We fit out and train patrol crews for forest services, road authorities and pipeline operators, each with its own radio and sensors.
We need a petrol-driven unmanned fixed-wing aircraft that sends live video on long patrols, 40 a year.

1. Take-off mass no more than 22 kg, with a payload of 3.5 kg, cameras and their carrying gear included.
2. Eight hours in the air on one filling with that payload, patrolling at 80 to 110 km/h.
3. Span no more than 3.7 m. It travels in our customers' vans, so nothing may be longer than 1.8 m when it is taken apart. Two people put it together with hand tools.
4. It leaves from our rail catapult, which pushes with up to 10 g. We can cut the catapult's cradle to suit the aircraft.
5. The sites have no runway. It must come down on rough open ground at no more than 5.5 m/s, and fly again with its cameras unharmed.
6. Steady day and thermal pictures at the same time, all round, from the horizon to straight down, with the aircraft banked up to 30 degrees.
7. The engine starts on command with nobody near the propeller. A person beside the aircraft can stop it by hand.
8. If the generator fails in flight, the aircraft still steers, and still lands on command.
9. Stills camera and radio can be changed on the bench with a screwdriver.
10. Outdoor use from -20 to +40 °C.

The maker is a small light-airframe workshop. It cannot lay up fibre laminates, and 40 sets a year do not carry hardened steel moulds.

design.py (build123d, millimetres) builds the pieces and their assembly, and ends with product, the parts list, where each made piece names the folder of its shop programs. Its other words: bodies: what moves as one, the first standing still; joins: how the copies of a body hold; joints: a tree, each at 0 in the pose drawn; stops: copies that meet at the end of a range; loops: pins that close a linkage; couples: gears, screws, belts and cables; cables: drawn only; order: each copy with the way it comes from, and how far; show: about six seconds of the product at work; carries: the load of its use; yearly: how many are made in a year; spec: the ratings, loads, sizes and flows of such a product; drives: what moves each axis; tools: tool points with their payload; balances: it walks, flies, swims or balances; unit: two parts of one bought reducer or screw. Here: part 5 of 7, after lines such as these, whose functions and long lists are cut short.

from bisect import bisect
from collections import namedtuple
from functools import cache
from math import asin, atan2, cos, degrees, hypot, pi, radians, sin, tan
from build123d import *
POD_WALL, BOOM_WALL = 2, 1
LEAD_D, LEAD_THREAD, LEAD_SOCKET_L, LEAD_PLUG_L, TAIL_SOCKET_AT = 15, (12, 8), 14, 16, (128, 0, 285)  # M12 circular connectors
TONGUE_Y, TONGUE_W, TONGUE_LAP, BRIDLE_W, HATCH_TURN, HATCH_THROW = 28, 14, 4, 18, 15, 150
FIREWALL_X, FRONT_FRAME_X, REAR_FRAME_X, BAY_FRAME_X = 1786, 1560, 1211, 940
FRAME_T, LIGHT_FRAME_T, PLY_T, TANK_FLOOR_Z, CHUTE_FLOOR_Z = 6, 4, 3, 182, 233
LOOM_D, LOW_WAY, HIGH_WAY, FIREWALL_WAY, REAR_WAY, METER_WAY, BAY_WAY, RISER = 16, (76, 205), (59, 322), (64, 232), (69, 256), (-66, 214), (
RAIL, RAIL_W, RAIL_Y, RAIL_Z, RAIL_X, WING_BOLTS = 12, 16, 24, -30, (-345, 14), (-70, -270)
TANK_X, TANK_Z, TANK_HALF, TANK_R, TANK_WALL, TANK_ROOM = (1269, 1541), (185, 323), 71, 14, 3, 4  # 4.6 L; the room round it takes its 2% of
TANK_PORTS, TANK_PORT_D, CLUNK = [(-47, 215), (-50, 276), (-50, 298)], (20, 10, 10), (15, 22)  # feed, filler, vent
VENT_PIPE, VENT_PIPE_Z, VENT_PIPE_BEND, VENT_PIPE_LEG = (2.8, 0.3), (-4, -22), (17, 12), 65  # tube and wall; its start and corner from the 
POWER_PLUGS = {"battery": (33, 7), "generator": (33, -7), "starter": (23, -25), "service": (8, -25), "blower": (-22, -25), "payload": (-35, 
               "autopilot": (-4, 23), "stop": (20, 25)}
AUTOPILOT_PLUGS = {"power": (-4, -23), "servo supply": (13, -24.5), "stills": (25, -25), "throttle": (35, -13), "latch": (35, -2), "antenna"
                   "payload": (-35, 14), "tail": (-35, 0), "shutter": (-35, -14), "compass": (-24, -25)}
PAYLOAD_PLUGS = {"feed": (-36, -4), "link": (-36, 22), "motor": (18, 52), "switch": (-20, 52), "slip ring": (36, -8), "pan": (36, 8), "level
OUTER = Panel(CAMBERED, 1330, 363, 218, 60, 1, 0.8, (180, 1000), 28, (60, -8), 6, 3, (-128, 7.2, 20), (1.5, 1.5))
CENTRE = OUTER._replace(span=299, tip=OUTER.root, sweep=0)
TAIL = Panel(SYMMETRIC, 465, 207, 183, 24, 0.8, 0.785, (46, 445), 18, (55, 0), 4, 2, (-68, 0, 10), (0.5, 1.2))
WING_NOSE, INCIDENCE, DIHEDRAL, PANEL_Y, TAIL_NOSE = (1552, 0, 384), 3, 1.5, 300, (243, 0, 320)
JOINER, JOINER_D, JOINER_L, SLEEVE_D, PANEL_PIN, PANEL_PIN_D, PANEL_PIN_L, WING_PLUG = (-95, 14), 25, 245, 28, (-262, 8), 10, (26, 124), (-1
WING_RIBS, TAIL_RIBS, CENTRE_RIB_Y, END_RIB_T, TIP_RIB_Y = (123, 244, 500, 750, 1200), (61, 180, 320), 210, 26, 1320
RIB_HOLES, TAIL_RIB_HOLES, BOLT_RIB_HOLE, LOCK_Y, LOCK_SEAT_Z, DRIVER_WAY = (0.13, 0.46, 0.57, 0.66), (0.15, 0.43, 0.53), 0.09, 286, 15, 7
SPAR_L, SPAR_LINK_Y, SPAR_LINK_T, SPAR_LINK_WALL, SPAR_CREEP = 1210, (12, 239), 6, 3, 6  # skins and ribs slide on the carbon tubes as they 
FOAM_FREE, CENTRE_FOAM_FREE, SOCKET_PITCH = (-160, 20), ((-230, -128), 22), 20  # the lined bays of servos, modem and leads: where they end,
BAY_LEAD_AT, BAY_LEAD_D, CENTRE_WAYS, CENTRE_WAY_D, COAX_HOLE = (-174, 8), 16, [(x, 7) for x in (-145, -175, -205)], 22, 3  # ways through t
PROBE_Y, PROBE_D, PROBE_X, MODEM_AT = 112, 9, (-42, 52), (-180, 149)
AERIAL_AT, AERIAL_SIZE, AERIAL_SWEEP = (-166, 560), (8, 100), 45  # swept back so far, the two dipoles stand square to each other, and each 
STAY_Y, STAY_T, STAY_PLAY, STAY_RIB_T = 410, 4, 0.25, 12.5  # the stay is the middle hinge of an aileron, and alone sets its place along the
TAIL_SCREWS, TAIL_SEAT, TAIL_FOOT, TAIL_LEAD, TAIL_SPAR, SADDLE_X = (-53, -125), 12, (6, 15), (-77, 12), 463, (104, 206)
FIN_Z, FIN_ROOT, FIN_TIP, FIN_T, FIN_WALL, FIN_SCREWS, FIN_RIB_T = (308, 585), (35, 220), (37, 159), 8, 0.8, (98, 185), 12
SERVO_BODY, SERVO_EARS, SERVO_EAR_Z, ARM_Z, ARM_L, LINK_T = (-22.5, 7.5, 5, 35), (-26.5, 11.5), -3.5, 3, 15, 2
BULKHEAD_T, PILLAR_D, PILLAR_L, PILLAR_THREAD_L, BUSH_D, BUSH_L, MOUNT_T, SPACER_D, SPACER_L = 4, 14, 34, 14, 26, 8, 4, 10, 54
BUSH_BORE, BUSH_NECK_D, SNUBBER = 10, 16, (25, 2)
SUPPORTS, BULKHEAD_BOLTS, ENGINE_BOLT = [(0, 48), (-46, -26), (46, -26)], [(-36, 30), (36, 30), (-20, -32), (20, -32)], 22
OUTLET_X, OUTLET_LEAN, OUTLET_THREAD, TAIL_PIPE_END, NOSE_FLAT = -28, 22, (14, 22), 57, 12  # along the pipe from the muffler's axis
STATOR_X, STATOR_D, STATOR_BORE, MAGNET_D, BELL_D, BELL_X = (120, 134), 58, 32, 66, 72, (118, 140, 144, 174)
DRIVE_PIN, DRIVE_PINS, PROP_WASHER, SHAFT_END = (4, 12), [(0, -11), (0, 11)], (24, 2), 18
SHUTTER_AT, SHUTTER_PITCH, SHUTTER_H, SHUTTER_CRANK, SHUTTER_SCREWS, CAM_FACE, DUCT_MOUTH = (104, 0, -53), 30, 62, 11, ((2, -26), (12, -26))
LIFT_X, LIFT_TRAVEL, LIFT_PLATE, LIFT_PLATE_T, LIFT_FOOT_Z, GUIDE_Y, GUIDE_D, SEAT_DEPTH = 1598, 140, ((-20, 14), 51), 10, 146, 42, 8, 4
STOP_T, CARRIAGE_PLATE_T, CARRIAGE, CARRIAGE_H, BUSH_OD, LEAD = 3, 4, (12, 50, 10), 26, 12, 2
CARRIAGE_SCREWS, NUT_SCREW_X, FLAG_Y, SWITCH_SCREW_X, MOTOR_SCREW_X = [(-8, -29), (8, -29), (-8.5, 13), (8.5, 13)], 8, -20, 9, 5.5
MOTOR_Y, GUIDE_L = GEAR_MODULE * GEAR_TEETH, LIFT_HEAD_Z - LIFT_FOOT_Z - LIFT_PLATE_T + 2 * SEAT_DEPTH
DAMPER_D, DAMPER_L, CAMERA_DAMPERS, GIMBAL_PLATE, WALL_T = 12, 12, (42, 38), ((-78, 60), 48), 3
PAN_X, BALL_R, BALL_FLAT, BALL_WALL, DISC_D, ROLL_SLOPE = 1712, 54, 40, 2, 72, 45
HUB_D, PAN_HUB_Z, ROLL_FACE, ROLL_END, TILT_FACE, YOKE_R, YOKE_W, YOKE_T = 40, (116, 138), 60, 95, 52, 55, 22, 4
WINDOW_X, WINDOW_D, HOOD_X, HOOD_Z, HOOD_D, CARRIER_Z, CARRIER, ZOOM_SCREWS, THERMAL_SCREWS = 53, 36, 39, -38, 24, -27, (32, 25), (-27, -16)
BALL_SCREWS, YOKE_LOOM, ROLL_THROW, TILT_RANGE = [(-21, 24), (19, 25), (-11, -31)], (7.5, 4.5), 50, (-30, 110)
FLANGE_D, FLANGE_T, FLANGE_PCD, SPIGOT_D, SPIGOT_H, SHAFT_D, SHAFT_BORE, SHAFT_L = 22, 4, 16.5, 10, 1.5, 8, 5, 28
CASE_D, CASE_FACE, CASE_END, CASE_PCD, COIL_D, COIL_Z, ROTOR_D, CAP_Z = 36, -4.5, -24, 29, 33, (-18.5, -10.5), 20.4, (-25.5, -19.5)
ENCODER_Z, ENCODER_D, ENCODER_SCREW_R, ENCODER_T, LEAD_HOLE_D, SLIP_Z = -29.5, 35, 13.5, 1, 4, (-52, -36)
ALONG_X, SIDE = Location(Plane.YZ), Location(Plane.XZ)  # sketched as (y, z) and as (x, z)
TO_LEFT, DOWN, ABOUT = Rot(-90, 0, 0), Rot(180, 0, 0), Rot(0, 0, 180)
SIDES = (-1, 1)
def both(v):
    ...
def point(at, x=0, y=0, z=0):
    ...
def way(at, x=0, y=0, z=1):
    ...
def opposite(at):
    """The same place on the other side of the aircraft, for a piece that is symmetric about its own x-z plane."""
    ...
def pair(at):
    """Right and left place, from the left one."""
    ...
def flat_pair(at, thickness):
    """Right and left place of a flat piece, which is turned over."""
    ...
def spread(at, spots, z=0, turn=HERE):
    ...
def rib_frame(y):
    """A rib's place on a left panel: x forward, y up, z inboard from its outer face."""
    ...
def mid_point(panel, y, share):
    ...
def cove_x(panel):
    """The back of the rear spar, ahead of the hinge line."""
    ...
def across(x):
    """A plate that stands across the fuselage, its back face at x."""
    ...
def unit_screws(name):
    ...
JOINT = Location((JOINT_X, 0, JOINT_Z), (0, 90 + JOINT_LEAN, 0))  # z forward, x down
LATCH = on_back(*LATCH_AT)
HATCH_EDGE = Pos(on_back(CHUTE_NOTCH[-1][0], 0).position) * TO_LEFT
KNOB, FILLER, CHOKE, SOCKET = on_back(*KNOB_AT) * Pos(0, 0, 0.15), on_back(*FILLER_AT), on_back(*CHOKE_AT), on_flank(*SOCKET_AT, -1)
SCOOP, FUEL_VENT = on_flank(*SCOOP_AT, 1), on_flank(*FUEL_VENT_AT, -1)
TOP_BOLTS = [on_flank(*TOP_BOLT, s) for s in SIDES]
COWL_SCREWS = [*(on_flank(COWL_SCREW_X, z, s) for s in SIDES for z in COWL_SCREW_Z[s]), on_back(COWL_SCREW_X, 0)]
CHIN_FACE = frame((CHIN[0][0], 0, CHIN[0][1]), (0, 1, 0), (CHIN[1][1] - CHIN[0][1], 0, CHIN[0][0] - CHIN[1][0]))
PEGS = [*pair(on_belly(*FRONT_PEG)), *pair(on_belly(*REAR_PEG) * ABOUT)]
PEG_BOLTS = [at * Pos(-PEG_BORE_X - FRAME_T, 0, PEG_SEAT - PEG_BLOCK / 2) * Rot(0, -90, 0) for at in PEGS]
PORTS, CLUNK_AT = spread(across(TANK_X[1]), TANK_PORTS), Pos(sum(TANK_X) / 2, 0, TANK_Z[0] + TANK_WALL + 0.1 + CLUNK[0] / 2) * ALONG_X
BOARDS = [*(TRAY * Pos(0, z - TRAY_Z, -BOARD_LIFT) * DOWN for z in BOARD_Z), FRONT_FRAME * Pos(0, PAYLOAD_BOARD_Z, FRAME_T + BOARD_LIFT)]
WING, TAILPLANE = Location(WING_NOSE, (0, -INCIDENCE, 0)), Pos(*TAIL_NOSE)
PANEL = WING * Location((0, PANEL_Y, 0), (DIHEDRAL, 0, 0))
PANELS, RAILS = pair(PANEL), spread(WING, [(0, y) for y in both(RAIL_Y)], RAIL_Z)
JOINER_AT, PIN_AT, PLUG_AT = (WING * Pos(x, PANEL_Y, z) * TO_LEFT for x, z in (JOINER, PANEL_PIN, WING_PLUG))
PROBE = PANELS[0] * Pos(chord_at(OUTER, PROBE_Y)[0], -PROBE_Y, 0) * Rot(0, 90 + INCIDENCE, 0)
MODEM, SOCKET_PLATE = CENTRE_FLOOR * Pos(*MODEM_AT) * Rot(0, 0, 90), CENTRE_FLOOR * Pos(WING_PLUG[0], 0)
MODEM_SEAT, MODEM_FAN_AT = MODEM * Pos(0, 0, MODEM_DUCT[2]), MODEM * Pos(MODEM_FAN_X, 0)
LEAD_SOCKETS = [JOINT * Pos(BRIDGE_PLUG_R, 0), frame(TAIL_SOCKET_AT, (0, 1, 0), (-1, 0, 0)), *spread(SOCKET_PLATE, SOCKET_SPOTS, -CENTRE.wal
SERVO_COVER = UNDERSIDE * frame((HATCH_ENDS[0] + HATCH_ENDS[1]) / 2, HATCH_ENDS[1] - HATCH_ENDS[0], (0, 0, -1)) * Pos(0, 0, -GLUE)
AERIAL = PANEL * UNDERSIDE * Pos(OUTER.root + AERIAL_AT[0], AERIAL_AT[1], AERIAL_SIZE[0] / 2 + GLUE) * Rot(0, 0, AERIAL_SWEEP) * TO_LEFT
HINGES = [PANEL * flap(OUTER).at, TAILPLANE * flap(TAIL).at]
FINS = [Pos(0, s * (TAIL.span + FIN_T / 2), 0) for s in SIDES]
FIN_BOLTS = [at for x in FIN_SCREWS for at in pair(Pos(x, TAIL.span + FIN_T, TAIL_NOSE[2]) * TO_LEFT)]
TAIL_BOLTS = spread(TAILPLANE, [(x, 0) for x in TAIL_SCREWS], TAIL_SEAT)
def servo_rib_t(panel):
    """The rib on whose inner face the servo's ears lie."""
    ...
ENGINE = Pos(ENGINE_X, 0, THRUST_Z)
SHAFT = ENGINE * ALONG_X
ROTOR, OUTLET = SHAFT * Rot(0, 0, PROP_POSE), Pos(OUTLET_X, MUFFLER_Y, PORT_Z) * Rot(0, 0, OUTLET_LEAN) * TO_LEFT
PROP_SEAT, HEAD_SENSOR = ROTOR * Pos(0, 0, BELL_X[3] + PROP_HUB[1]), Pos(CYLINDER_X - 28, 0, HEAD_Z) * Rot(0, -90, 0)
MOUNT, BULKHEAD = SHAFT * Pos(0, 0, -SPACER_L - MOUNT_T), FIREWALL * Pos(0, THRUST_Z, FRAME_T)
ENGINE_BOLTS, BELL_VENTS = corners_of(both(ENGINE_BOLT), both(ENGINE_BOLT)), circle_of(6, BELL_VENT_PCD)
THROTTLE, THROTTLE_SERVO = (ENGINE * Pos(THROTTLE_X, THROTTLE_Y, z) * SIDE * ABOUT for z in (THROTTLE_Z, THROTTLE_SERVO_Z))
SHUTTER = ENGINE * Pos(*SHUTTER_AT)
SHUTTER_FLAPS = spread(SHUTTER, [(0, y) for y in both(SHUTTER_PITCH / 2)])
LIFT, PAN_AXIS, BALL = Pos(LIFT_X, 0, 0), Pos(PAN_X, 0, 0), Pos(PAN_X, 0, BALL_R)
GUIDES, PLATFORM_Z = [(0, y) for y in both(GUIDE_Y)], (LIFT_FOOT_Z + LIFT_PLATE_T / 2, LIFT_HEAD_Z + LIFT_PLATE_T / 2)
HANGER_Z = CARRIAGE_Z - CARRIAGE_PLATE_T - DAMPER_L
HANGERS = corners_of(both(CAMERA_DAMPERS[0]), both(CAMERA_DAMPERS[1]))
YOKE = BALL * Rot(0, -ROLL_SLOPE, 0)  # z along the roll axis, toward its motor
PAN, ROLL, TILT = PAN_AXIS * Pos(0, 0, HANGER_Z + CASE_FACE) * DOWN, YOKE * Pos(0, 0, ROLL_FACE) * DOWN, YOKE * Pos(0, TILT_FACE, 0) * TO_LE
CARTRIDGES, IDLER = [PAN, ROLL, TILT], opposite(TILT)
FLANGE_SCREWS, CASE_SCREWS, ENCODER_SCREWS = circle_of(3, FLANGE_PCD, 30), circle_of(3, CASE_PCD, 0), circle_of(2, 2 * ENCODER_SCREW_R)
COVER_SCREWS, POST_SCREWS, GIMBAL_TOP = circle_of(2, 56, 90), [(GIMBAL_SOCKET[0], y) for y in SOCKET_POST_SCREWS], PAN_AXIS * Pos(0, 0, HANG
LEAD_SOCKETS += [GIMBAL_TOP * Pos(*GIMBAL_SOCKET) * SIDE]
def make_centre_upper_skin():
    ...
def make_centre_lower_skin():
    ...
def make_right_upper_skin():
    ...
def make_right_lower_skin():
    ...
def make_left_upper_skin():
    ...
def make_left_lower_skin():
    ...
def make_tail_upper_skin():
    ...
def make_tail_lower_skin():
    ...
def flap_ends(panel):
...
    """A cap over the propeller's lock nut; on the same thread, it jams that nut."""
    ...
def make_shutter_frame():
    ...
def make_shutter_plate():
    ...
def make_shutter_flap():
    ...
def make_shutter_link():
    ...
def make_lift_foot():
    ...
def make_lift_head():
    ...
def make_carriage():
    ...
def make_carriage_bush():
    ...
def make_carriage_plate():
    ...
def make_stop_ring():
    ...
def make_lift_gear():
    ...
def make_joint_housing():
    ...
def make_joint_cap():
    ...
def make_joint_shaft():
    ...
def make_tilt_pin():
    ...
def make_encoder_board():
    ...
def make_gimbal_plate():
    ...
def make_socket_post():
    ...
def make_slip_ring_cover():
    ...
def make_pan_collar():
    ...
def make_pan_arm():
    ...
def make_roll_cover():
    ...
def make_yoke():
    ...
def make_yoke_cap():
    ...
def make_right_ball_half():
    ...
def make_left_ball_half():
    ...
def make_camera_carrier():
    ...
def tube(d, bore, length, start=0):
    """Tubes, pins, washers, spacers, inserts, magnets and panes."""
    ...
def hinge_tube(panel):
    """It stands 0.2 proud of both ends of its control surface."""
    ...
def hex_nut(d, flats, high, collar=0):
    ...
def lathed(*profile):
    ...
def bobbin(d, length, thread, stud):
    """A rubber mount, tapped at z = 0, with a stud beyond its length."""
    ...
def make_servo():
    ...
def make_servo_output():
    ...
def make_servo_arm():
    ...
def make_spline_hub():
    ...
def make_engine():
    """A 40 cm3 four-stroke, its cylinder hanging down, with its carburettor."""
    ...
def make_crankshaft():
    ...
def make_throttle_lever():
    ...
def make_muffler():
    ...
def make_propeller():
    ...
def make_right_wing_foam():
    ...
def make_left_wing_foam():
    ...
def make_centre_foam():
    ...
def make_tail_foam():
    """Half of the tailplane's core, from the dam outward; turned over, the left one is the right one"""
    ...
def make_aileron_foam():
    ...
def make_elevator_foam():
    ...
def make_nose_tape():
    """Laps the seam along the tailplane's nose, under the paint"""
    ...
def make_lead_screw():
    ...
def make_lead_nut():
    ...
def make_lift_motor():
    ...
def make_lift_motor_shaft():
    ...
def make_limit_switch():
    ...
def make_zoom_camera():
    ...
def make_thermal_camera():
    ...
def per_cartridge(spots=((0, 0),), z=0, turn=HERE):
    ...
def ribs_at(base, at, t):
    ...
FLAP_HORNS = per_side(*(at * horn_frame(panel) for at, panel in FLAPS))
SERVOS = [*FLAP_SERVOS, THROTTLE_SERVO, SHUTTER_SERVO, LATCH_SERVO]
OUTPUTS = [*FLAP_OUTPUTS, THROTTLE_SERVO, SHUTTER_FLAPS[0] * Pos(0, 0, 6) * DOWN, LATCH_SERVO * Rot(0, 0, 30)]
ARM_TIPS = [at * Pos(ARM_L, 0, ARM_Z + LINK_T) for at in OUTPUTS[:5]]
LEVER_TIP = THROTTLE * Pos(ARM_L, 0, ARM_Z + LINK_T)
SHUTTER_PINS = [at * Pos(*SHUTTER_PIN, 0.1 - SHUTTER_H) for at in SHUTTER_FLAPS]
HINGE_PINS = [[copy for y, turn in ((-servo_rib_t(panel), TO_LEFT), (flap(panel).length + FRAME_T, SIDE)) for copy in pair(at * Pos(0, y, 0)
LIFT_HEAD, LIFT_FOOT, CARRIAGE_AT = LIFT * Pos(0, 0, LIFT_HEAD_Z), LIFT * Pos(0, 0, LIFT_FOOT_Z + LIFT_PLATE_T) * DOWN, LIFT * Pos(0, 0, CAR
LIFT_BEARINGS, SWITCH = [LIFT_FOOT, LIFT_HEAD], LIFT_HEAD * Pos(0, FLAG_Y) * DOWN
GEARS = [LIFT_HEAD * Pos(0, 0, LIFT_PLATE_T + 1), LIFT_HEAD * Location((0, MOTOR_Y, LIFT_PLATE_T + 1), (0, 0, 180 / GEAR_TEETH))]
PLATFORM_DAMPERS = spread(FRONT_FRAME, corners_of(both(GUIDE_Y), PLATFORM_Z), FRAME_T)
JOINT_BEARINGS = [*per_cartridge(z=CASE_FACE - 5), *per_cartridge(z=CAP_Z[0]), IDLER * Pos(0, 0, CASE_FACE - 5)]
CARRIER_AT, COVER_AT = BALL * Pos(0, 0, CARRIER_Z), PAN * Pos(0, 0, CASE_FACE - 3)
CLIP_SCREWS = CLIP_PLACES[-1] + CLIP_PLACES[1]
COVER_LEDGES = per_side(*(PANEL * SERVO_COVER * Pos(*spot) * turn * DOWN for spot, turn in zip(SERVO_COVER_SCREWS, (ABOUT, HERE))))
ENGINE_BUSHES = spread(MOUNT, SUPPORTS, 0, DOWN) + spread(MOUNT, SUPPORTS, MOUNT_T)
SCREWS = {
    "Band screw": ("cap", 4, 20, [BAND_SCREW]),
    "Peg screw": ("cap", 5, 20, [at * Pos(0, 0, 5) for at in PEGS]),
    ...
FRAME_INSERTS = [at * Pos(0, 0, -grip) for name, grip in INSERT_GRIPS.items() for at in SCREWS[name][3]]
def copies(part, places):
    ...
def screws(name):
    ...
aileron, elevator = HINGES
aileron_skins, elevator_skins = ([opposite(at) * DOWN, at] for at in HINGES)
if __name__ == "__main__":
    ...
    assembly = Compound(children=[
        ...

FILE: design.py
        *copies(make_modem_nut(), spread(MODEM_SEAT, unit_screws("Modem"), 2)),  # Modem nut
        MODEM * Pos(0, 0, -1) * make_modem_lid(),  # Modem lid-1
        MODEM * make_modem_frame(),  # Modem frame-1
        WING * make_centre_upper_skin(),  # Centre upper skin-1
        WING * make_centre_lower_skin(),  # Centre lower skin-1
        WING * make_centre_foam(),  # Centre foam-1
        *copies(make_inner_liner(), [WING * at for at in liner_places(CENTRE_BAYS[0])]),  # Inner liner
        *copies(make_outer_liner(), [WING * at for at in liner_places(CENTRE_BAYS[1])]),  # Outer liner
        WING * across(CENTRE_FOAM_FREE[0][1] - PLY_T) * make_centre_dam(),  # Centre dam-1
        SOCKET_PLATE * make_socket_plate(),  # Socket plate-1
        *copies(make_bolt_rib(), spread(WING, [(0, y) for y in both(RAIL_Y)])),  # Bolt rib
        *copies(make_centre_rib(), ribs_at(WING, rib_frame(CENTRE_RIB_Y), PLY_T)),  # Centre rib
        *copies(make_end_rib(), spread(WING, [(0, y) for y in both(LOCK_Y)])),  # End rib
        JOINER_AT * tube(SLEEVE_D, JOINER_D + 0.1, 2 * CENTRE.span - 4, 2 - PANEL_Y - CENTRE.span),  # Centre spar-1
        PANELS[0] * make_right_upper_skin(),  # Right upper skin-1
        PANELS[0] * make_right_lower_skin(),  # Right lower skin-1
        PANELS[1] * make_left_upper_skin(),  # Left upper skin-1
        PANELS[1] * make_left_lower_skin(),  # Left lower skin-1
        PANELS[0] * make_right_wing_foam(),  # Right wing foam-1
        PANELS[1] * make_left_wing_foam(),  # Left wing foam-1
        PANELS[0] * make_right_servo_liner(),  # Right servo liner-1
        PANELS[1] * make_left_servo_liner(),  # Left servo liner-1
        *copies(tube(OUTER.spar[2], 16, SPAR_L), pair(PANEL * spar_way(OUTER)[0])),  # Wing spar
        *copies(tube(JOINER_D, 21, 2 * JOINER_L, -JOINER_L), pair(JOINER_AT)),  # Wing joiner
        *copies(make_root_link(), ribs_at(PANEL, rib_frame(SPAR_LINK_Y[0]), SPAR_LINK_T)),  # Root link
        *copies(make_joiner_link(), ribs_at(PANEL, rib_frame(SPAR_LINK_Y[1]), SPAR_LINK_T)),  # Joiner link
        *copies(make_panel_pin(), [opposite(PIN_AT), PIN_AT]),  # Panel pin
        *copies(make_root_rib(), ribs_at(PANEL, rib_frame(FRAME_T), FRAME_T)),  # Root rib
        *copies(make_pin_rib(), ribs_at(PANEL, rib_frame(WING_RIBS[0]), PLY_T)),  # Pin rib
        *copies(make_aileron_servo_rib(), ribs_at(PANEL, hinge_rib_frames(OUTER)[0], servo_rib_t(OUTER))),  # Aileron servo rib
        *copies(make_joiner_rib(), ribs_at(PANEL, rib_frame(WING_RIBS[1]), PLY_T)),  # Joiner rib
        *copies(make_inner_rib(), ribs_at(PANEL, rib_frame(WING_RIBS[2]), PLY_T)),  # Inner rib
        *copies(make_middle_rib(), ribs_at(PANEL, rib_frame(WING_RIBS[3]), PLY_T)),  # Middle rib
        *copies(make_aileron_hinge_rib(), ribs_at(PANEL, hinge_rib_frames(OUTER)[1], FRAME_T)),  # Aileron hinge rib
        *copies(make_outer_rib(), ribs_at(PANEL, rib_frame(WING_RIBS[4]), PLY_T)),  # Outer rib
        *copies(make_tip_rib(), ribs_at(PANEL, rib_frame(TIP_RIB_Y), FRAME_T)),  # Tip rib
        *copies(make_wing_rear_spar(), flat_pair(aileron * across(cove_x(OUTER)), PLY_T)),  # Wing rear spar
        PANELS[0] * make_right_wing_tip(),  # Right wing tip-1
        PANELS[1] * make_left_wing_tip(),  # Left wing tip-1
        *copies(make_servo_cover(), pair(PANEL * SERVO_COVER)),  # Servo cover
        *copies(make_cover_ledge(), COVER_LEDGES),  # Cover ledge
        PROBE * lathed((0, PROBE_X[0]), (PROBE_D, PROBE_X[0]), (PROBE_D, PROBE_X[1] - 6), (6, PROBE_X[1] - 1.5), (2, PROBE_X[1]), (2, PROBE_X[1] - 8), (0, PROBE_X[1] - 8)),  # Airspeed probe-1
        PROBE * make_probe_holder(),  # Probe holder-1
        *copies(tube(AERIAL_SIZE[0], 0, AERIAL_SIZE[1]), pair(AERIAL)),  # Modem antenna
        *copies(make_aileron_skin_a(), aileron_skins),  # Aileron skin A
        *copies(make_aileron_skin_b(), aileron_skins),  # Aileron skin B
        *copies(make_aileron_foam(), aileron_skins),  # Aileron foam
        *copies(make_aileron_root_rib(), ribs_at(aileron, rib_frame(flap_rib_y(OUTER)[0]), PLY_T)),  # Aileron root rib
        *copies(make_aileron_tip_rib(), ribs_at(aileron, rib_frame(flap_rib_y(OUTER)[1]), PLY_T)),  # Aileron tip rib
        *copies(make_aileron_middle_rib(), ribs_at(aileron, rib_frame(flap_rib_y(OUTER)[2]), STAY_RIB_T)),  # Aileron middle rib
        *copies(make_hinge_stay(), pair(aileron * Pos(0, STAY_Y))),  # Hinge stay
        *copies(make_aileron_horn(), ribs_at(aileron, rib_frame(flap_ends(OUTER)[0]), LINK_T)),  # Aileron horn
        *copies(hinge_tube(OUTER), pair(aileron * TO_LEFT)),  # Aileron tube
        *copies(tube(OUTER.pin, 0, 24), HINGE_PINS[0]),  # Aileron pin
        *copies(make_aileron_pushrod(), [at * Pos(0, 0, 0.1) for at in FLAP_HORNS[:2]]),  # Aileron pushrod
        TAILPLANE * make_tail_upper_skin(),  # Tail upper skin-1
        TAILPLANE * make_tail_lower_skin(),  # Tail lower skin-1
        *copies(make_tail_foam(), [TAILPLANE * DOWN, TAILPLANE]),  # Tail foam
        TAILPLANE * make_nose_tape(),  # Nose tape-1
        TAILPLANE * make_tail_servo_cover(),  # Tail servo cover-1
        TAILPLANE * make_tail_centre_rib(),  # Tail centre rib-1
        TAILPLANE * spar_way(TAIL)[0] * tube(TAIL.spar[2], 8, 2 * TAIL_SPAR, -TAIL_SPAR),  # Tail spar-1
        *copies(make_elevator_servo_rib(), ribs_at(TAILPLANE, hinge_rib_frames(TAIL)[0], servo_rib_t(TAIL))),  # Elevator servo rib
        *copies(make_tail_dam_rib(), ribs_at(TAILPLANE, rib_frame(TAIL_RIBS[0]), PLY_T)),  # Tail dam rib
        *copies(make_tail_inner_rib(), ribs_at(TAILPLANE, rib_frame(TAIL_RIBS[1]), PLY_T)),  # Tail inner rib
        *copies(make_tail_outer_rib(), ribs_at(TAILPLANE, rib_frame(TAIL_RIBS[2]), PLY_T)),  # Tail outer rib
        *copies(make_elevator_hinge_rib(), ribs_at(TAILPLANE, hinge_rib_frames(TAIL)[1], FRAME_T)),  # Elevator hinge rib
        *copies(make_fin_rib(), spread(TAILPLANE, [(0, y) for y in both(TAIL.span - FIN_RIB_T / 2)])),  # Fin rib
        *copies(make_tail_rear_spar(), flat_pair(elevator * across(cove_x(TAIL)), PLY_T)),  # Tail rear spar
        *copies(make_elevator_skin_a(), elevator_skins),  # Elevator skin A
        *copies(make_elevator_skin_b(), elevator_skins),  # Elevator skin B
        *copies(make_elevator_foam(), elevator_skins),  # Elevator foam
        *copies(make_elevator_root_rib(), ribs_at(elevator, rib_frame(flap_rib_y(TAIL)[0]), PLY_T)),  # Elevator root rib
        *copies(make_elevator_tip_rib(), ribs_at(elevator, rib_frame(flap_rib_y(TAIL)[1]), PLY_T)),  # Elevator tip rib
        *copies(make_elevator_horn(), ribs_at(elevator, rib_frame(flap_ends(TAIL)[0]), LINK_T)),  # Elevator horn
        *copies(hinge_tube(TAIL), pair(elevator * TO_LEFT)),  # Elevator tube
        *copies(tube(TAIL.pin, 0, 20), HINGE_PINS[1]),  # Elevator pin
        *copies(make_elevator_pushrod(), [at * Pos(0, 0, 0.1) for at in FLAP_HORNS[2:]]),  # Elevator pushrod
        *copies(make_fin(), FINS),  # Fin
        *copies(make_servo(), SERVOS),  # Servo
        *copies(make_servo_output(), OUTPUTS),  # Servo output
        *copies(make_servo_arm(), OUTPUTS[:5]),  # Servo arm
        *copies(make_spline_hub(), OUTPUTS[5:]),  # Spline hub
        *copies(lathed((0, -2), (2, -2), (2, 0), (3, 0), (3, 2.2), (5, 2.2), (5, 3.2), (4, 3.8), (0, 3.8)), [*ARM_TIPS, *FLAP_HORNS, LEVER_TIP]),  # Link pin
        BULKHEAD * make_bulkhead_plate(),  # Bulkhead plate-1
        *copies(hex_nut(5, 8, 4.7, 1.5), spread(BULKHEAD, BULKHEAD_BOLTS, -FRAME_T - 1, DOWN)),  # Bulkhead nut
        *copies(make_engine_pillar(), spread(BULKHEAD, SUPPORTS, BULKHEAD_T)),  # Engine pillar
        *copies(lathed((BUSH_BORE, -MOUNT_T / 2), (BUSH_NECK_D, -MOUNT_T / 2), (BUSH_NECK_D, 0), (BUSH_D, 0), (BUSH_D, BUSH_L - 2), (BUSH_D - 2, BUSH_L), (BUSH_BORE, BUSH_L)), ENGINE_BUSHES),  # Engine bush
        *copies(tube(SNUBBER[0], 5.3, SNUBBER[1], BUSH_L), ENGINE_BUSHES[3:]),  # Snubbing washer
        MOUNT * make_engine_mount(),  # Engine mount-1
        *copies(make_engine_spacer(), spread(MOUNT, ENGINE_BOLTS, MOUNT_T)),  # Engine spacer
        ENGINE * make_engine(),  # Engine-1
        ROTOR * make_crankshaft(),  # Crankshaft-1
        THROTTLE * make_throttle_lever(),  # Throttle lever-1
        ENGINE * make_muffler(),  # Muffler-1
        ENGINE * OUTLET * lathed((9, OUTLET_THREAD[0]), (12, OUTLET_THREAD[0]), (12, OUTLET_THREAD[1]), (15, OUTLET_THREAD[1]), (15, OUTLET_THREAD[1] + 3), (12, OUTLET_THREAD[1] + 3), (12, TAIL_PIPE_END), (9, TAIL_PIPE_END)),  # Tail pipe-1
        ENGINE * HEAD_SENSOR * lathed((0, -6), (4, -6), (4, 0), (7, 0), (7, 4), (4, 4), (4, 8), (0, 8)),  # Head thermistor-1
        ENGINE * make_throttle_bracket(),  # Throttle bracket-1
        LEVER_TIP * Location((0, 0, 0.1), (0, 0, -90)) * make_throttle_pushrod(),  # Throttle pushrod-1
        SHAFT * make_stator_carrier(),  # Stator carrier-1
        SHAFT * tube(STATOR_D, STATOR_BORE, STATOR_X[1] - STATOR_X[0], STATOR_X[0]),  # Generator stator-1
        SHAFT * tube(MAGNET_D, STATOR_D + 1, STATOR_X[1] - STATOR_X[0] + 2, STATOR_X[0] - 1),  # Generator rotor-1
        ROTOR * make_generator_bell(),  # Generator bell-1
        *copies(tube(DRIVE_PIN[0], 0, DRIVE_PIN[1]), spread(ROTOR, DRIVE_PINS, BELL_X[3] - DRIVE_PIN[1] / 2)),  # Drive pin

        ROTOR * Pos(0, 0, BELL_X[3]) * make_propeller(),  # Propeller-1
        PROP_SEAT * tube(PROP_WASHER[0], 8.4, PROP_WASHER[1]),  # Propeller washer-1
        PROP_SEAT * Pos(0, 0, PROP_WASHER[1]) * hex_nut(8, 13, 6.8, 2.4),  # Propeller nut-1
        PROP_SEAT * make_spinner(),  # Spinner-1
        SHUTTER * make_shutter_frame(),  # Shutter frame-1
        SHUTTER * Pos(0, 0, -SHUTTER_H - 2) * make_shutter_plate(),  # Shutter plate-1
        *copies(make_shutter_flap(), SHUTTER_FLAPS),  # Shutter flap
        SHUTTER_PINS[0] * Rot(0, 0, 90) * make_shutter_link(),  # Shutter link-1
        LIFT_FOOT * make_lift_foot(),  # Lift foot-1
        LIFT_HEAD * make_lift_head(),  # Lift head-1
        *copies(bobbin(DAMPER_D, DAMPER_L, 3, 6), PLATFORM_DAMPERS),  # Platform damper
        *copies(lathed((0, 10), (4, 10), (4, 0), (GUIDE_D, 0), (GUIDE_D, GUIDE_L), (4, GUIDE_L), (4, GUIDE_L - 10), (0, GUIDE_L - 10)), spread(LIFT_HEAD, GUIDES, SEAT_DEPTH, DOWN)),  # Guide rod
        *copies(make_stop_ring(), [copy for at in LIFT_BEARINGS for copy in spread(at, GUIDES, -STOP_T)]),  # Stop ring
        *copies(tube(9, 5.7, 4), LIFT_BEARINGS),  # Screw bearing
        *copies(tube(5.6, 4, 4), LIFT_BEARINGS),  # Screw bearing inner ring
        LIFT * make_lead_screw(),  # Lead screw-1
        CARRIAGE_AT * Pos(0, 0, CARRIAGE[2]) * make_lead_nut(),  # Lead nut-1
        LIFT_HEAD * Pos(0, MOTOR_Y) * make_lift_motor(),  # Lift motor-1
        GEARS[1] * Pos(0, 0, -LIFT_PLATE_T - 1) * make_lift_motor_shaft(),  # Lift motor shaft-1
        *copies(make_lift_gear(), GEARS),  # Lift gear
        SWITCH * make_limit_switch(),  # Limit switch-1
        CARRIAGE_AT * make_carriage(),  # Carriage-1
        *copies(make_carriage_bush(), spread(CARRIAGE_AT, GUIDES)),  # Carriage bush
        CARRIAGE_AT * Pos(0, FLAG_Y) * tube(2, 0, 24),  # Switch flag-1
        CARRIAGE_AT * Pos(0, 0, -CARRIAGE_PLATE_T) * make_carriage_plate(),  # Carriage plate-1
        *copies(bobbin(DAMPER_D, DAMPER_L, 3, 6), spread(PAN_AXIS, HANGERS, HANGER_Z)),  # Camera damper
        PAN_AXIS * Pos(0, 0, HANGER_Z - WALL_T) * make_gimbal_plate(),  # Gimbal plate-1
        GIMBAL_TOP * make_socket_post(),  # Socket post-1
        PAN * make_slip_ring_cover(),  # Slip ring cover-1
        PAN * lathed((0, SLIP_Z[0]), (12.5, SLIP_Z[0]), (12.5, SLIP_Z[1]), (5.1, SLIP_Z[1]), (5.1, SLIP_Z[1] - 6), (0, SLIP_Z[1] - 6)),  # Slip ring-1
        PAN * tube(SHAFT_BORE - 0.04, 3.6, 18, SLIP_Z[1] - 5.9),  # Slip ring rotor-1
        *copies(make_joint_housing(), CARTRIDGES),  # Joint housing
        *copies(make_joint_cap(), CARTRIDGES),  # Joint cap
        *copies(tube(LEAD_HOLE_D - 0.1, 2.6, CAP_Z[1] - CAP_Z[0]), per_cartridge([(0, -ENCODER_SCREW_R)], CAP_Z[0])),  # Lead bush
        *copies(make_joint_shaft(), CARTRIDGES),  # Joint shaft
        *copies(tube(COIL_D - 0.04, ROTOR_D + 0.6, COIL_Z[1] - COIL_Z[0], COIL_Z[0]), CARTRIDGES),  # Joint stator
        *copies(tube(ROTOR_D, SHAFT_D + 0.04, COIL_Z[1] - COIL_Z[0] - 0.5, COIL_Z[0]), CARTRIDGES),  # Joint rotor
        *copies(tube(16, 10.7, 5), JOINT_BEARINGS),  # Joint bearing
        *copies(tube(10.6, SHAFT_D, 5), JOINT_BEARINGS),  # Joint bearing inner ring
        *copies(lathed((SHAFT_D, CAP_Z[0]), (10, CAP_Z[0]), (10, CAP_Z[0] - 0.5), (15, CAP_Z[0] - 0.5), (15, -SHAFT_L), (SHAFT_D, -SHAFT_L)), CARTRIDGES),  # Encoder ring
        *copies(make_encoder_board(), per_cartridge(z=ENCODER_Z - ENCODER_T)),  # Encoder board
        *copies(tube(4, 2.2, CAP_Z[0] - ENCODER_Z), per_cartridge(ENCODER_SCREWS, ENCODER_Z)),  # Encoder spacer
        PAN * make_pan_collar(),  # Pan collar-1
        PAN_AXIS * make_pan_arm(),  # Pan arm-1
        ROLL * make_roll_cover(),  # Roll cover-1
        YOKE * make_yoke(),  # Yoke-1
        *copies(make_yoke_cap(), [IDLER * ABOUT, TILT]),  # Yoke cap
        IDLER * make_tilt_pin(),  # Tilt pin-1
        BALL * make_right_ball_half(),  # Right ball half-1
        BALL * make_left_ball_half(),  # Left ball half-1
        CARRIER_AT * make_camera_carrier(),  # Camera carrier-1
        BALL * make_zoom_camera(),  # Zoom camera-1
        BALL * make_thermal_camera(),  # Thermal camera-1
        BALL * ALONG_X * tube(WINDOW_D, 0, 2, WINDOW_X - 3),  # Camera window-1
        BALL * Pos(0, 0, HOOD_Z) * ALONG_X * tube(HOOD_D - 4, 0, 2, HOOD_X - 3),  # Thermal window-1
        *screws("Band screw"),  # Band screw
        *screws("Peg screw"),  # Peg screw
        *screws("Peg block screw"),  # Peg block screw
        *screws("Top screw"),  # Top screw
        *screws("Cowling screw"),  # Cowling screw
        *screws("Clip screw"),  # Clip screw
        *screws("Hatch screw"),  # Hatch screw
        *screws("Latch screw"),  # Latch screw
        *screws("Lever screw"),  # Lever screw
        *screws("Antenna screw"),  # Antenna screw
        *screws("Dome screw"),  # Dome screw
        *screws("Cradle screw"),  # Cradle screw
        *screws("Strip screw"),  # Strip screw
        *screws("Unit screw"),  # Unit screw
        *screws("Board screw"),  # Board screw
        *screws("Blower screw"),  # Blower screw
        *screws("Regulator screw"),  # Regulator screw
        *screws("Liner screw"),  # Liner screw
        *screws("Tank tray screw"),  # Tank tray screw
        *screws("Grille screw"),  # Grille screw
        *screws("Tray screw"),  # Tray screw
        *screws("Damper screw"),  # Damper screw
        *screws("Wing screw"),  # Wing screw
        *screws("Long wing screw"),  # Long wing screw
        *screws("Cover screw"),  # Cover screw
        *screws("Panel screw"),  # Panel screw
        *screws("Lid screw"),  # Lid screw
        *screws("Modem screw"),  # Modem screw
        *screws("Tip screw"),  # Tip screw
        *screws("Tail screw"),  # Tail screw
        *screws("Fin screw"),  # Fin screw
        *screws("Servo screw"),  # Servo screw
        *screws("Arm screw"),  # Arm screw
        *screws("Bulkhead screw"),  # Bulkhead screw
        *screws("Pillar screw"),  # Pillar screw
        *screws("Mount screw"),  # Mount screw
        *screws("Engine screw"),  # Engine screw
        *screws("Bracket screw"),  # Bracket screw
        *screws("Carrier set screw"),  # Carrier set screw
        *screws("Shutter screw"),  # Shutter screw
        *screws("Guide screw"),  # Guide screw
        *screws("Platform screw"),  # Platform screw
        *screws("Carriage screw"),  # Carriage screw
        *screws("Lead nut screw"),  # Lead nut screw
        *screws("Motor screw"),  # Motor screw
        *screws("Switch screw"),  # Switch screw
        *screws("Gear set screw"),  # Gear set screw
        *screws("Hanger screw"),  # Hanger screw
        *screws("Housing screw"),  # Housing screw
        *screws("Encoder screw"),  # Encoder screw
        *screws("Pan screw"),  # Pan screw
        *screws("Yoke screw"),  # Yoke screw
        *screws("Camera screw"),  # Camera screw
        *screws("Carrier screw"),  # Carrier screw
        *screws("Ball screw"),  # Ball screw
    ])


# ---------------------------------------------------------------- The order of assembly
X, Y, Z = Vector(1, 0, 0), Vector(0, 1, 0), Vector(0, 0, 1)
HANDS = ((1, "Right", -1), (2, "Left", 1))


def named(name, *numbers):
    """Copies of a piece: the first, those given, or a range."""
    return [f"{name}-{k}" for n in numbers or (1,) for k in (n if isinstance(n, range) else [n])]


def upto(count):
    return range(1, count + 1)


def numbers(vector):
    return [round(v, 4) for v in vector]


def put(names, toward=None, travel=60):
    """A step: one copy or group, or several copies, and the side that they come from."""
    names = [names if names[0] == "@" or names[-1].isdigit() and "-" in names else names + "-1"] if isinstance(names, str) else names
    return {"put": names} if toward is None else {"put": names, "from": numbers(toward), "travel": travel}


def fasten(name, *which):
    """A step for each of these screws, driven along its own axis."""
    _, _, length, places = SCREWS[name]
    return [put(f"{name}-{k}", way(places[k - 1]), length + 6) for k in which or upto(len(places))]


def poured(name, *which):
    return {"put": named(name, *which), "in_place": "poured"}


def group(name, *steps):
    return {"group": name, "steps": [s for step in steps for s in (step if isinstance(step, list) else [step])]}


def bearing(name, k):
    return [f"{name}-{k}", f"{name} inner ring-{k}"]


def servo_steps(k):
    """A servo goes shaft first into its window; then its screws, and its arm if it has one."""
    axis = way(SERVOS[k - 1])
    steps = [put([f"Servo-{k}", f"Servo output-{k}"], axis if k == 5 else -axis, 45), *fasten("Servo screw", 2 * k - 1, 2 * k)]
    return steps + ([put(f"Servo arm-{k}", axis, 10), *fasten("Arm screw", k)] if k <= 5 else [])


def cartridge_steps(k):
    out = way(CARTRIDGES[k - 1])
    return group(f"cartridge {k}", put(f"Joint housing-{k}"), put(bearing("Joint bearing", k), out), put(f"Joint shaft-{k}", out), put(f"Joint rotor-{k}", -out),
                 put(f"Joint stator-{k}", -out), put(f"Joint cap-{k}", -out), put(f"Lead bush-{k}", -out), put(bearing("Joint bearing", k + 3), -out), put(f"Encoder ring-{k}", -out),
                 put(named("Encoder spacer", 2 * k - 1, 2 * k), -out), put(f"Encoder board-{k}", -out), fasten("Encoder screw", 2 * k - 1, 2 * k))


def flap_steps(k, name, link):
    """Builds a control surface aside, and hangs it between its ribs. link: the number of its servo."""
    at = pair(HINGES[name == "Elevator"])[k - 1]
    out, up = way(at, 0, SIDES[k - 1], 0), way(at)
    upper, lower = ("A", "B") if k == 2 else ("B", "A")
    first = [put(f"Aileron middle rib-{k}"), put(f"Hinge stay-{k}", way(at, 1, 0, 0), 30), put(f"Aileron tube-{k}", out, STAY_Y + 30)] if name == "Aileron" else put(f"{name} tube-{k}")
    aside = group(f"{name} {k}", first, put(f"{name} root rib-{k}", -out), put(f"{name} tip rib-{k}", out), put(f"{name} horn-{k}", -out),
                  put(f"{name} skin {lower}-{k}", -up), put(f"{name} skin {upper}-{k}", up), poured(f"{name} foam", k))
    return aside, [put(f"@{name} {k}", way(at, -1, 0, 0), 120), put(f"{name} pin-{k}", -out, 30), put(f"{name} pin-{k + 2}", out, 30),
                   put(f"{name} pushrod-{k}", -up, 40), put(named("Link pin", link, link + 5), out, 10)]


def panel_steps(k, hand, s):
    at = PANELS[k - 1]
    out, up, aft = way(at, 0, s, 0), way(at), way(at, -1, 0, 0)
    aside, hang = flap_steps(k, "Aileron", k)
    return [aside, group(f"servo rib {k}", put(f"Aileron servo rib-{k}"), servo_steps(k)),
            group(f"{hand} panel", put(f"Wing spar-{k}"), put(f"Joiner rib-{k}", -out, 260), put(f"Joiner link-{k}", -out, 260), put(f"@servo rib {k}", -out, 220), put(f"Pin rib-{k}", -out, 140),
                  put(f"Root link-{k}", -out), put(f"Root rib-{k}", -out), [put(f"{name}-{k}", out, 740) for name in ("Inner rib", "Middle rib", "Aileron hinge rib", "Outer rib")],
                  put(f"Wing joiner-{k}", -s * Y, 260), put(f"Panel pin-{k}", -s * Y, 140), put(f"Loom plug-{k}", -s * Y), put(f"Wing rear spar-{k}", way(pair(HINGES[0])[k - 1], -1, 0, 0), 100), hang,
                  [put("Probe holder", -aft), put("Airspeed probe", way(PROBE))] * (s < 0), put(f"{hand} lower skin", -up), put(f"Tip rib-{k}", up), put(f"Modem antenna-{k}", up), put(named("Cover ledge", k, k + 2), up),
                  put(f"{hand} servo liner", up), put(f"{hand} upper skin", up), poured(f"{hand} wing foam"), put(f"{hand} wing tip", out), fasten("Tip screw", k, k + 2), put(f"Servo cover-{k}", -up), fasten("Cover screw", k, k + 2))]


def tail_steps():
    aside, steps = [], []
    for k, _, s in HANDS:
        elevator, hang = flap_steps(k, "Elevator", k + 2)
        aside += [elevator, group(f"tail rib {k}", put(f"Elevator servo rib-{k}"), servo_steps(k + 2)), group(f"fin rib {k}", put(f"Fin rib-{k}"), put(named("Insert M4", k + 4, k + 6), s * Y))]
        steps += [put(f"@tail rib {k}", s * Y, 470), *(put(f"{name}-{k}", s * Y, 420) for name in ("Tail dam rib", "Tail inner rib", "Tail outer rib", "Elevator hinge rib")),
                  put(f"Tail rear spar-{k}", way(pair(HINGES[1])[k - 1], -1, 0, 0), 70), *hang, put(f"@fin rib {k}", s * Y)]
    return [*aside, group("tailplane", put("Tail spar"), put("Tail centre rib", Y, 490), steps, put("Tail lower skin", -Z), put("Tail upper skin", Z), poured("Tail foam", 1, 2),
                          put("Nose tape", X), put("Tail servo cover", -Z))]


def clip_steps(which):
    return [step for k in which for step in (put(f"Cable clip-{k}", -way(CLIP_SCREWS[k - 1]), 20), *fasten("Clip screw", k))]


def peg_block_steps(which):
    return [step for k in which for step in (put(f"Peg block-{k}", -way(PEG_BOLTS[k - 1])), put(f"Washer M5-{k}", way(PEG_BOLTS[k - 1])), *fasten("Peg block screw", k))]


def washer_steps(places, first):
    return [put(f"Cup washer-{k}", way(at), 20) for k, at in enumerate(places, first)]


def insert_steps(*which):
    return [put(f"Frame insert-{k}", way(FRAME_INSERTS[k - 1]), 10) for k in which]


def board_steps(name, k):
    out = way(BOARDS[k - 1])
    return [put(named("Board spacer", range(4 * k - 3, 4 * k + 1)), out), put(name, out), *fasten("Board screw", *range(4 * k - 3, 4 * k + 1))]


ROLL_AXIS, WING_UP, HATCH_WAY = way(YOKE), way(WING), way(Rot(0, HATCH_TURN, 0), -1, 0, 0)
ORDER = [
    *map(cartridge_steps, (1, 2, 3)),
    group("cameras", put("Camera carrier"), put("Thermal camera", -Z), fasten("Camera screw", 3, 4), put("Zoom camera", Z), fasten("Camera screw", 1, 2)),
    group("ball", put("Left ball half"), put("@cartridge 3", -Y, 90), fasten("Housing screw", 7, 8, 9), put("@cameras", -Y), fasten("Carrier screw", 3, 4), put(["Camera window-1", "Thermal window-1"], -Y),
          put("Right ball half", -Y), fasten("Ball screw"), fasten("Carrier screw", 1, 2), put(bearing("Joint bearing", 7), -Y), put("Tilt pin", -Y)),
    group("pan arm", put("Pan arm"), put("@cartridge 2", ROLL_AXIS), fasten("Housing screw", 4, 5, 6), put("Roll cover", ROLL_AXIS)),
    group("gimbal", put("Gimbal plate"), put("@cartridge 1", Z), fasten("Housing screw", 1, 2, 3), put("Slip ring cover", Z), fasten("Hanger screw", 5, 6), put(["Slip ring-1", "Slip ring rotor-1"], Z),
          put("Socket post", Z), fasten("Hanger screw", 7, 8), put("Lead socket-6", -Y, 20),
          put("Pan collar", -Z), put("@pan arm", -Z), fasten("Pan screw"), put("Yoke", -ROLL_AXIS), fasten("Yoke screw", 1, 2, 3), put("@ball", -ROLL_AXIS, 130), fasten("Yoke screw", *range(4, 10)), put("Yoke cap-1", -Y), put("Yoke cap-2", Y)),
    group("carriage", put("Carriage"), put(named("Carriage bush", 1, 2), Z), put("Switch flag", Z), put("Carriage plate", -Z), fasten("Carriage screw"), put(named("Camera damper", upto(4)), -Z),
          put("@gimbal", -Z, 80), fasten("Hanger screw", 1, 2, 3, 4), put("Lead plug-6", Y, 20)),
    group("lift head", put("Lift head"), put(bearing("Screw bearing", 2), -Z), put(["Lift motor-1", "Lift motor shaft-1"], -Z), fasten("Motor screw"), put("Limit switch", -Z), fasten("Switch screw"),
          put(named("Stop ring", 3, 4), -Z)),
    group("lift", put("Lift foot"), put(bearing("Screw bearing", 1), Z), put(named("Guide rod", 1, 2), Z), fasten("Guide screw", 1, 2), put(named("Stop ring", 1, 2), Z, 200), put("@carriage", Z, 350),
          put(["Lead screw-1", "Lead nut-1"], Z, 200), fasten("Lead nut screw"), put("@lift head", Z, 80), fasten("Guide screw", 3, 4), put("Lift gear-1", Z), put("Lift gear-2", Z), fasten("Gear set screw"),
          put(named("Platform damper", upto(4)), -X)),
    group("front frame", put("Front frame"), insert_steps(*range(29, 33)), board_steps("Payload board", 3), put("@lift", X), fasten("Platform screw")),
    group("tray", put("Avionics tray"), insert_steps(*range(21, 29)), board_steps("Power board", 1), board_steps("Autopilot board", 2), put(named("Tray damper", upto(4)), -X), fasten("Damper screw"),
          put(named("Tray pillar", upto(4)), -X)),
    group("rear frame", put("Rear frame"), put("@tray", X), fasten("Tray screw"), peg_block_steps((3, 4)), put("Peg saddle", -X)),
    group("vent", put("Tank fitting-3"), put("Vent pipe", -X, 20)),
    group("tank", put("Fuel tank"),
          {"put": ["Fuel clunk-1"], "path": [[0, TANK_PORTS[0][0], TANK_PORTS[0][1] - CLUNK_AT.position.Z], [200, 0, 0]]}, put("Tank bung", X), put(named("Tank grommet", 1, 2), X), put(named("Tank fitting", 1, 2), X),
          put("Tank grommet-3", Z), put("Level sensor", Z, 150),
          {"put": ["@vent"], "path": [numbers(X * (-VENT_PIPE_Z[1] - TANK_WALL / 2)), numbers(way(Rot(0, VENT_PIPE_BEND[0], 0), 1, 0, 0) * (VENT_PIPE_LEG + 20))]}),
    group("tank tray", put("Tank tray"), insert_steps(1, 2, 3, 4, 9, 10, 11, 12), put(named("Tank pad", 1, 2), Z), put("@tank", Z), {"put": named("Tank strap", 1, 2), "in_place": "threaded"}),
    group("skeleton", put("Tank floor"), insert_steps(33, 34), put(named("Floor nut", upto(4)), Z, 10),
          put("@front frame", X), put("@rear frame", -X, 80), put(named("Wing rail", 1, 2), way(WING, -1, 0, 0), 380),
          put("Parachute floor", -X), put("Bay frame", -X), insert_steps(5, 6, 7, 8, 17, 18, 19, 20, 35, 36, 37, 38), put(["Tracker-1", "Compass-1"], -X), fasten("Unit screw", 5, 6, 7, 8),
          put("Servo regulator", -Z), fasten("Regulator screw")),
    group("bulkhead plate", put("Bulkhead plate"), put(named("Engine pillar", upto(3)), X), fasten("Pillar screw"), put(named("Engine bush", upto(3)), X)),
    group("cowling ring", put("Cowling ring"), [put(f"Insert M3-{k}", way(at), 10) for k, at in enumerate(COWL_SCREWS, 1)], [put(f"Insert M4-{k}", way(at), 10) for k, at in enumerate(TOP_BOLTS, 1)]),
    group("firewall", put("Firewall"), insert_steps(13, 14, 15, 16), put("@cowling ring", X), peg_block_steps((1, 2)), put("@bulkhead plate", X), fasten("Bulkhead screw"), put(named("Washer M5", range(5, 9)), -X),
          put(named("Bulkhead nut", upto(4)), -X), put(["Ignition unit-1", "Generator controller-1"], X), fasten("Unit screw", 1, 2, 3, 4)),
    group("pod ring", put("Pod ring"), put("Plug bridge", way(JOINT)), put("Lead socket-1", way(JOINT)), put("Ring dowel", -way(JOINT))),
    group("antenna backing", put("Antenna backing"), put(named("Insert M3", range(7, 11)), -Z)),
    *(group(f"magnet bridge {k}", put(f"Magnet bridge-{k}"), put(named("Door magnet", 2 * k + 3, 2 * k + 4), -Z)) for k in (1, 2)),
    group("latch bracket", put("Latch bracket"), servo_steps(7)),
    group("right shell", put("Right pod shell"), clip_steps(upto(4)), put("Vent fitting", -way(FUEL_VENT), 20), put("@latch bracket", -way(LATCH), 20), put("Latch plate", way(LATCH)), fasten("Latch screw"),
          put("Filler valve", way(FILLER)), put("Panel nut-1", -way(FILLER), 20), put("Service socket", way(SOCKET)), put("Socket flap", way(SOCKET)), put("Flap rivet", way(SOCKET)),
          put(["Hour meter-1", "Meter display-1"], -Y)),
    put("Left pod shell"), put("Air scoop", way(SCOOP)), *clip_steps(range(5, 9)), put("Stop switch", way(KNOB)), put("Panel nut-2", -way(KNOB), 20),
    *(put(name, -Y, 200) for name in ("@skeleton", "@firewall", "@pod ring", "@antenna backing", "@magnet bridge 1", "@magnet bridge 2", "Stills rim", "Parachute rim", "@right shell")),
    *washer_steps(TOP_BOLTS, 1), *fasten("Top screw"),
    put("Stills pad", -Z, 140), put("Stills camera", -Z, 140), put("Stills cradle", -Z, 140), *fasten("Cradle screw", 5, 6, 7, 8),
    group("stills hatch", put("Stills hatch"), put("Stills window", Z)), put("@stills hatch", -Z), *fasten("Hatch screw"),
    put("@tank tray", -Z, 220), *fasten("Tank tray screw"), {"put": ["Cushion blower-1"], "path": [[0, 0, -7], [36, 0, 0], [0, 0, -60]]}, *fasten("Blower screw"),
    put("Air cushion", -Z), put(named("Clamp strip", 1, 2), -Z), *fasten("Strip screw"),
    group("battery", put("Battery cradle"), put("Battery", Z), put("Battery plug", Y, 10)), put("@battery", -Z), *fasten("Cradle screw", 1, 2, 3, 4),
    group("cushion door", put("Cushion door"), put(named("Door magnet", upto(4)), Z)), put("@cushion door", -Z),
    group("antenna", put("Antenna plate"), put("Navigation antenna", Z), fasten("Dome screw")),
    put(named("Antenna grommet", upto(4)), Z), put("@antenna", Z), *fasten("Antenna screw"),
    group("driven flap", put("Shutter flap-1"), put("Spline hub-1", Z, 10)),
    group("shutters", put("Shutter frame"), servo_steps(6), put("@driven flap", -Z, 80), put("Shutter flap-2", -Z, 80), put("Shutter link", -Z), put("Shutter plate", -Z), fasten("Shutter screw")),
    group("engine mount", put("Engine mount"), put("Throttle bracket", X), fasten("Bracket screw", 1, 2)),
    group("generator bell", put("Generator bell"), put("Generator rotor", -X), put(named("Drive pin", 1, 2), X)),
    group("power unit", put(["Engine-1", "Crankshaft-1", "Throttle lever-1"]), put("Head thermistor", -X, 12), put(named("Engine spacer", upto(4)), -X), put("@engine mount", -X, 80), fasten("Engine screw"), servo_steps(5),
          put("Throttle pushrod", -Y), put(named("Link pin", 5, 10), -Y), put("@shutters", X, 120), fasten("Bracket screw", 3, 4), put("Stator carrier", X, 100), fasten("Carrier set screw"),
          put("Generator stator", X, 100), put("@generator bell", X, 100), put("Muffler", Y)),
    put("@power unit", X, 100), put(named("Engine bush", 4, 5, 6), X, 14), put(named("Snubbing washer", upto(3)), X, 10), *fasten("Mount screw"),
    group("cowling", put("Cowling"), put("Heat shield", -Y, 20), put("Choke knob", way(CHOKE)), put("Inlet grille", way(CHIN_FACE), 10), fasten("Grille screw")),
    put("@cowling", X, 320), *fasten("Cowling screw"), put("Tail pipe", way(OUTLET)),
    *(put(f"Launch peg-{k}", way(at), 20) for k, at in enumerate(PEGS, 1)), *fasten("Peg screw"), *(put(name, X) for name in ("Propeller", "Propeller washer", "Propeller nut", "Spinner")),
    group("tail saddle", put("Tail saddle"), put(named("Insert M4", 3, 4), Z), put("Lead socket-2", -X, 20)),
    group("boom", put("Left boom shell"), put("Boom ring", -Y, 160), put("Boom keel", -Y), put("@tail saddle", -Y), put("Right boom shell", -Y, 90), put("Tail cap", -X)),
    put("Lead plug-1", -way(JOINT), 20), put("@boom", -way(JOINT)), {"put": ["Band clamp-1"], "in_place": "opened"}, *fasten("Band screw"),
    *tail_steps(), {"put": ["Lead plug-2"], "path": [[12, 0, 0], [0, 0, 50]]}, put("@tailplane", Z), *washer_steps(TAIL_BOLTS, 3), *fasten("Tail screw"),
    put("Fin-1", -Y), put("Fin-2", Y), *washer_steps(FIN_BOLTS, 5), *fasten("Fin screw"),
    group("cooled modem", put("Modem"), put("Modem heat sink", -way(MODEM))),
    group("modem", put("Modem lid"), [put(name, way(MODEM)) for name in ("Modem fan", "Modem duct", "@cooled modem")], put(named("Modem nut", 1, 2), way(MODEM), 10), fasten("Modem screw")),
    group("centre section", put("Centre spar"), [put(f"{name}-{k}", s * Y, 320) for name in ("Bolt rib", "Centre rib", "End rib") for k, _, s in HANDS],
          put(named("Long wing sleeve", 1, 2) + named("Wing sleeve", 1, 2), WING_UP, 80), [put(f"Loom socket-{k}", s * Y) for k, _, s in HANDS], put("Centre lower skin", -WING_UP),
          put(["Modem frame-1", "Socket plate-1"], WING_UP), put(named("Lead socket", 3, 4, 5), way(MODEM)),
          put(["Centre dam-1", *named("Inner liner", 1, 2), *named("Outer liner", 1, 2)], WING_UP), put("Centre upper skin", WING_UP), poured("Centre foam"),
          put("@modem", -way(MODEM)), fasten("Lid screw"), put(named("Lead plug", 3, 4, 5), -way(MODEM), 20)),
    put("@centre section", WING_UP), put(named("Bridle bar", 1, 2), WING_UP), *fasten("Long wing screw"), *fasten("Wing screw"),
    *(step for k, hand, s in HANDS for step in (*panel_steps(k, hand, s), put(f"@{hand} panel", s * Y, 270))), *fasten("Panel screw"),
    put("Parachute liner", Z, 140), *fasten("Liner screw"), put("Parachute", Z, 140), put("Canopy release", Z),
    {"put": ["Parachute hatch-1"], "turn": {"at": numbers(HATCH_EDGE.position), "axis": [0, 1, 0], "angle": HATCH_TURN}, "from": numbers(HATCH_WAY), "travel": HATCH_THROW},
    group("latch lever", put("Latch lever"), put("Spline hub-2", -way(LATCH), 10)), put("@latch lever", way(LATCH)), *fasten("Lever screw"),
]


# ---------------------------------------------------------------- Looms, hoses and cords
HOSE, PLUG_X = "#e8d21a plastic", point(BOARDS[0], z=27).X  # fuel hose; where the leads cross the avionics bay


def run(d, *corners, body="airframe"):
    """Points and directions along straight legs, with bends of a good three diameters' radius."""
    spots = [Vector(c) for c in corners]
    legs = [b - a for a, b in zip(spots, spots[1:])]
    through = [(spots[0], legs[0])]
    for k, (before, after) in enumerate(zip(legs, legs[1:]), 1):
        room = min(before.length * (0.95 if k == 1 else 0.49), after.length * (0.95 if k == len(legs) - 1 else 0.49))
        reach = min(max(3.3 * d * tan(radians(before.get_angle(after)) / 2), 2 * d), room)
        through += [(spots[k] - before.normalized() * reach, before), (spots[k] + after.normalized() * reach, after)]
    return [[body, numbers(p), numbers(u.normalized())] for p, u in [*through, (spots[-1], legs[-1])]]


def cable(d, *corners, finish="black rubber", body="airframe"):
    return {"d": d, "finish": finish, "through": run(d, *corners, body=body)}


def within(at, *corners):
    return [point(at, *c) for c in corners]


def plug_on(board, name):
    """A lead that comes square to the power board (0) or the autopilot board (1), and ends in its plug."""
    return within(BOARDS[board], *((*(POWER_PLUGS, AUTOPILOT_PLUGS)[board][name], z) for z in (27, 10)))


def edge_plug(name, *moves):
    """A lead that leaves the payload board's edge, and corners measured from there."""
    return within(BOARDS[2] * Pos(*PAYLOAD_PLUGS[name], 4), (0, 0, 0), *moves)


def low_way(s, y, z):
    """From the front frame along the wall beside the tank, and into the avionics bay; y and z: the lane."""
    hole, wall, high = s * LOW_WAY[0] + y, s * (LOW_WAY[0] + 4) + y, LOW_WAY[1] + z
    return [(FRONT_FRAME_X + 24, hole, high), (FRONT_FRAME_X - 4, hole, high), (TANK_X[1] - 10, wall, high), (TANK_X[0] + 6, wall, high), (RISER[0] + 14 - 2 * z, s * RISER[1] + y, LOW_WAY[1] + 14)]


def riser(x, y, low, high):
    """Up through the tank floor; x and y: the lane."""
    return [(RISER[0] + x, y, z) for z in (low, high)]


def engine_way(s, y, z):
    """Through the firewall and past the camera bay, then the low way."""
    return [(FIREWALL_X + 20, s * FIREWALL_WAY[0] + y, FIREWALL_WAY[1] + z), (FIREWALL_X - 30, s * FIREWALL_WAY[0] + y, FIREWALL_WAY[1] + z), (LIFT_X + 110, s * LOW_WAY[0] + y, LOW_WAY[1] + z), *low_way(s, y, z)]


def high_way(s, y):
    """From the front frame over the tank."""
    y, z = s * HIGH_WAY[0] + y, TANK_Z[1] + 9
    return [(FRONT_FRAME_X + 20, y, HIGH_WAY[1] + 1), (FRONT_FRAME_X - 8, y, HIGH_WAY[1] + 1), (TANK_X[1] - 10, y, z), (TANK_X[0] - 10, y, z)]


def rear_way(s, y, z):
    """Back from the avionics bay through the rear frame."""
    return [(x, s * REAR_WAY[0] + y, REAR_WAY[1] + z) for x in (PLUG_X, REAR_FRAME_X - 6)]


def through_clip(k):
    return within(CLIP_SCREWS[k - 1], *((x, 4.5, -POD_WALL - 9.15) for x in (22, -22)))


def camera_loom(d=1.5):
    """From the slip ring through the pan, roll and tilt shafts to the camera."""
    (x, z), groove, back = YOKE_LOOM, YOKE_R + 0.9, ROLL_FACE - ROLL_END + 2.8
    arc = [(x, groove * sin(radians(a)), groove * cos(radians(a))) for a in range(14, 75, 12)]
    return {"d": d, "finish": "black rubber", "through": [
        *run(d, *within(PAN, (0, 0, -30), (0, 0, 13.5), (-44, 0, 10.5)), *within(ROLL, (20, 0, back), (ENCODER_SCREW_R, -3.6, back), (0, 0, back), (0, 0, -24)), body="pan arm"),
        *run(d, *within(ROLL, (0, 0, -4), (0, 0, 4.6), (x, -z, 4.6)), *within(YOKE, *arc), *within(TILT, (x, -z, 2.9), (0, 0, 2.9), (0, 0, -4)), body="yoke"),
        *run(d, *within(TILT, (0, 0, -24), (0, 0, 18.5 - TILT_FACE)), body="ball")]}


def lift_loom(start, lane, d=2.5):
    """From the last corners on the airframe in a free loop to the gimbal's plug; the loop is slack enough to let the gimbal down and unplug it."""
    (x, _, z), end = point(LEAD_SOCKETS[5], y=lane), point(LEAD_SOCKETS[5], 0, lane, -LEAD_PLUG_L)
    return {"d": d, "finish": "black rubber", "through": [*run(d, *start), *run(d, (x + 12, 58, z), (x, 58, z), end, body="carriage")]}


def gimbal_lead(d, lane, end):
    """From the gimbal's socket under the carriage plate, and over the top of the pan joint."""
    start, low, top = point(LEAD_SOCKETS[5], lane, 0, LEAD_SOCKET_L), HANGER_Z + 6, point(PAN, z=SLIP_Z[0] - 11).Z
    return cable(d, start, start - Y * 11, (PAN_X - 54, lane - 22, low), (PAN_X - 27, end.Y, low), (PAN_X - 27, end.Y, top), (PAN_X, end.Y, top), end, body="carriage")


def to_plug(k, reach=14):
    """The last two corners of a lead that ends in a screw-locking plug."""
    return within(LEAD_SOCKETS[k - 1], (0, 0, -LEAD_PLUG_L - reach), (0, 0, -LEAD_PLUG_L))


def from_socket(k, reach=12):
    return within(LEAD_SOCKETS[k - 1], (0, 0, LEAD_SOCKET_L), (0, 0, LEAD_SOCKET_L + reach))

def wing_looms(k, s):
    (x, z), (lane, height), at = WING_PLUG, CENTRE_WAYS[0], PANELS[k - 1]
    panel = lambda *corners: within(at, *((a, s * b, c) for a, b, c in corners))
    servo, aerial = point(SERVOS[k - 1], -7.5, 0, -SERVO_BODY[3]), pair(AERIAL)[k - 1]
    ribs = [*((BAY_LEAD_AT[0], y, BAY_LEAD_AT[1]) for y in (WING_RIBS[0] - 40, WING_RIBS[1] + 20)), tuple(mid_point(OUTER, WING_RIBS[2] + 16, RIB_HOLES[1]))]
    to_panel = lambda a, b: within(WING, (lane + a, s * (CENTRE_RIB_Y + 20), height + 3), (x, s * (PANEL_Y - 44), z + b), (x, s * (PANEL_Y - 16), z + b))
    return [cable(4, *plug_on(1, "left wing" if s > 0 else "right wing")[::-1], (PLUG_X, 10 * s, TANK_Z[1] + 9), (TANK_X[0] - 10, 5 * s, TANK_Z[1] + 13), *to_plug(k + 2)),
            cable(4, *from_socket(k + 2, 15), *within(WING, (lane + 3, s * 4, height + 8), (lane + 3, s * 40, height + 3)), *to_panel(3, 0)),
            cable(2.5, *within(MODEM_SEAT, (42 * s, -16, 7), (50 * s, -16, 7), (56 * s, -31, 7)), *to_panel(-4, 3), finish="copper"),
            cable(3, *panel((x, 14, z), (x, 44, z)), servo - way(SERVOS[k - 1]) * 44, servo),
            cable(2.5, *panel((x + 3, 14, z), *ribs), point(aerial, z=-14), aerial.position, finish="copper"),
            cable(2.5, *to_plug(2, 8)[::-1], *within(TAILPLANE, (TAIL_LEAD[0], s * TAIL_LEAD[1], -30), (TAIL_LEAD[0], s * TAIL_LEAD[1], 0), (TAIL_LEAD[0] - 8, s * TAIL_LEAD[1], 0)))]
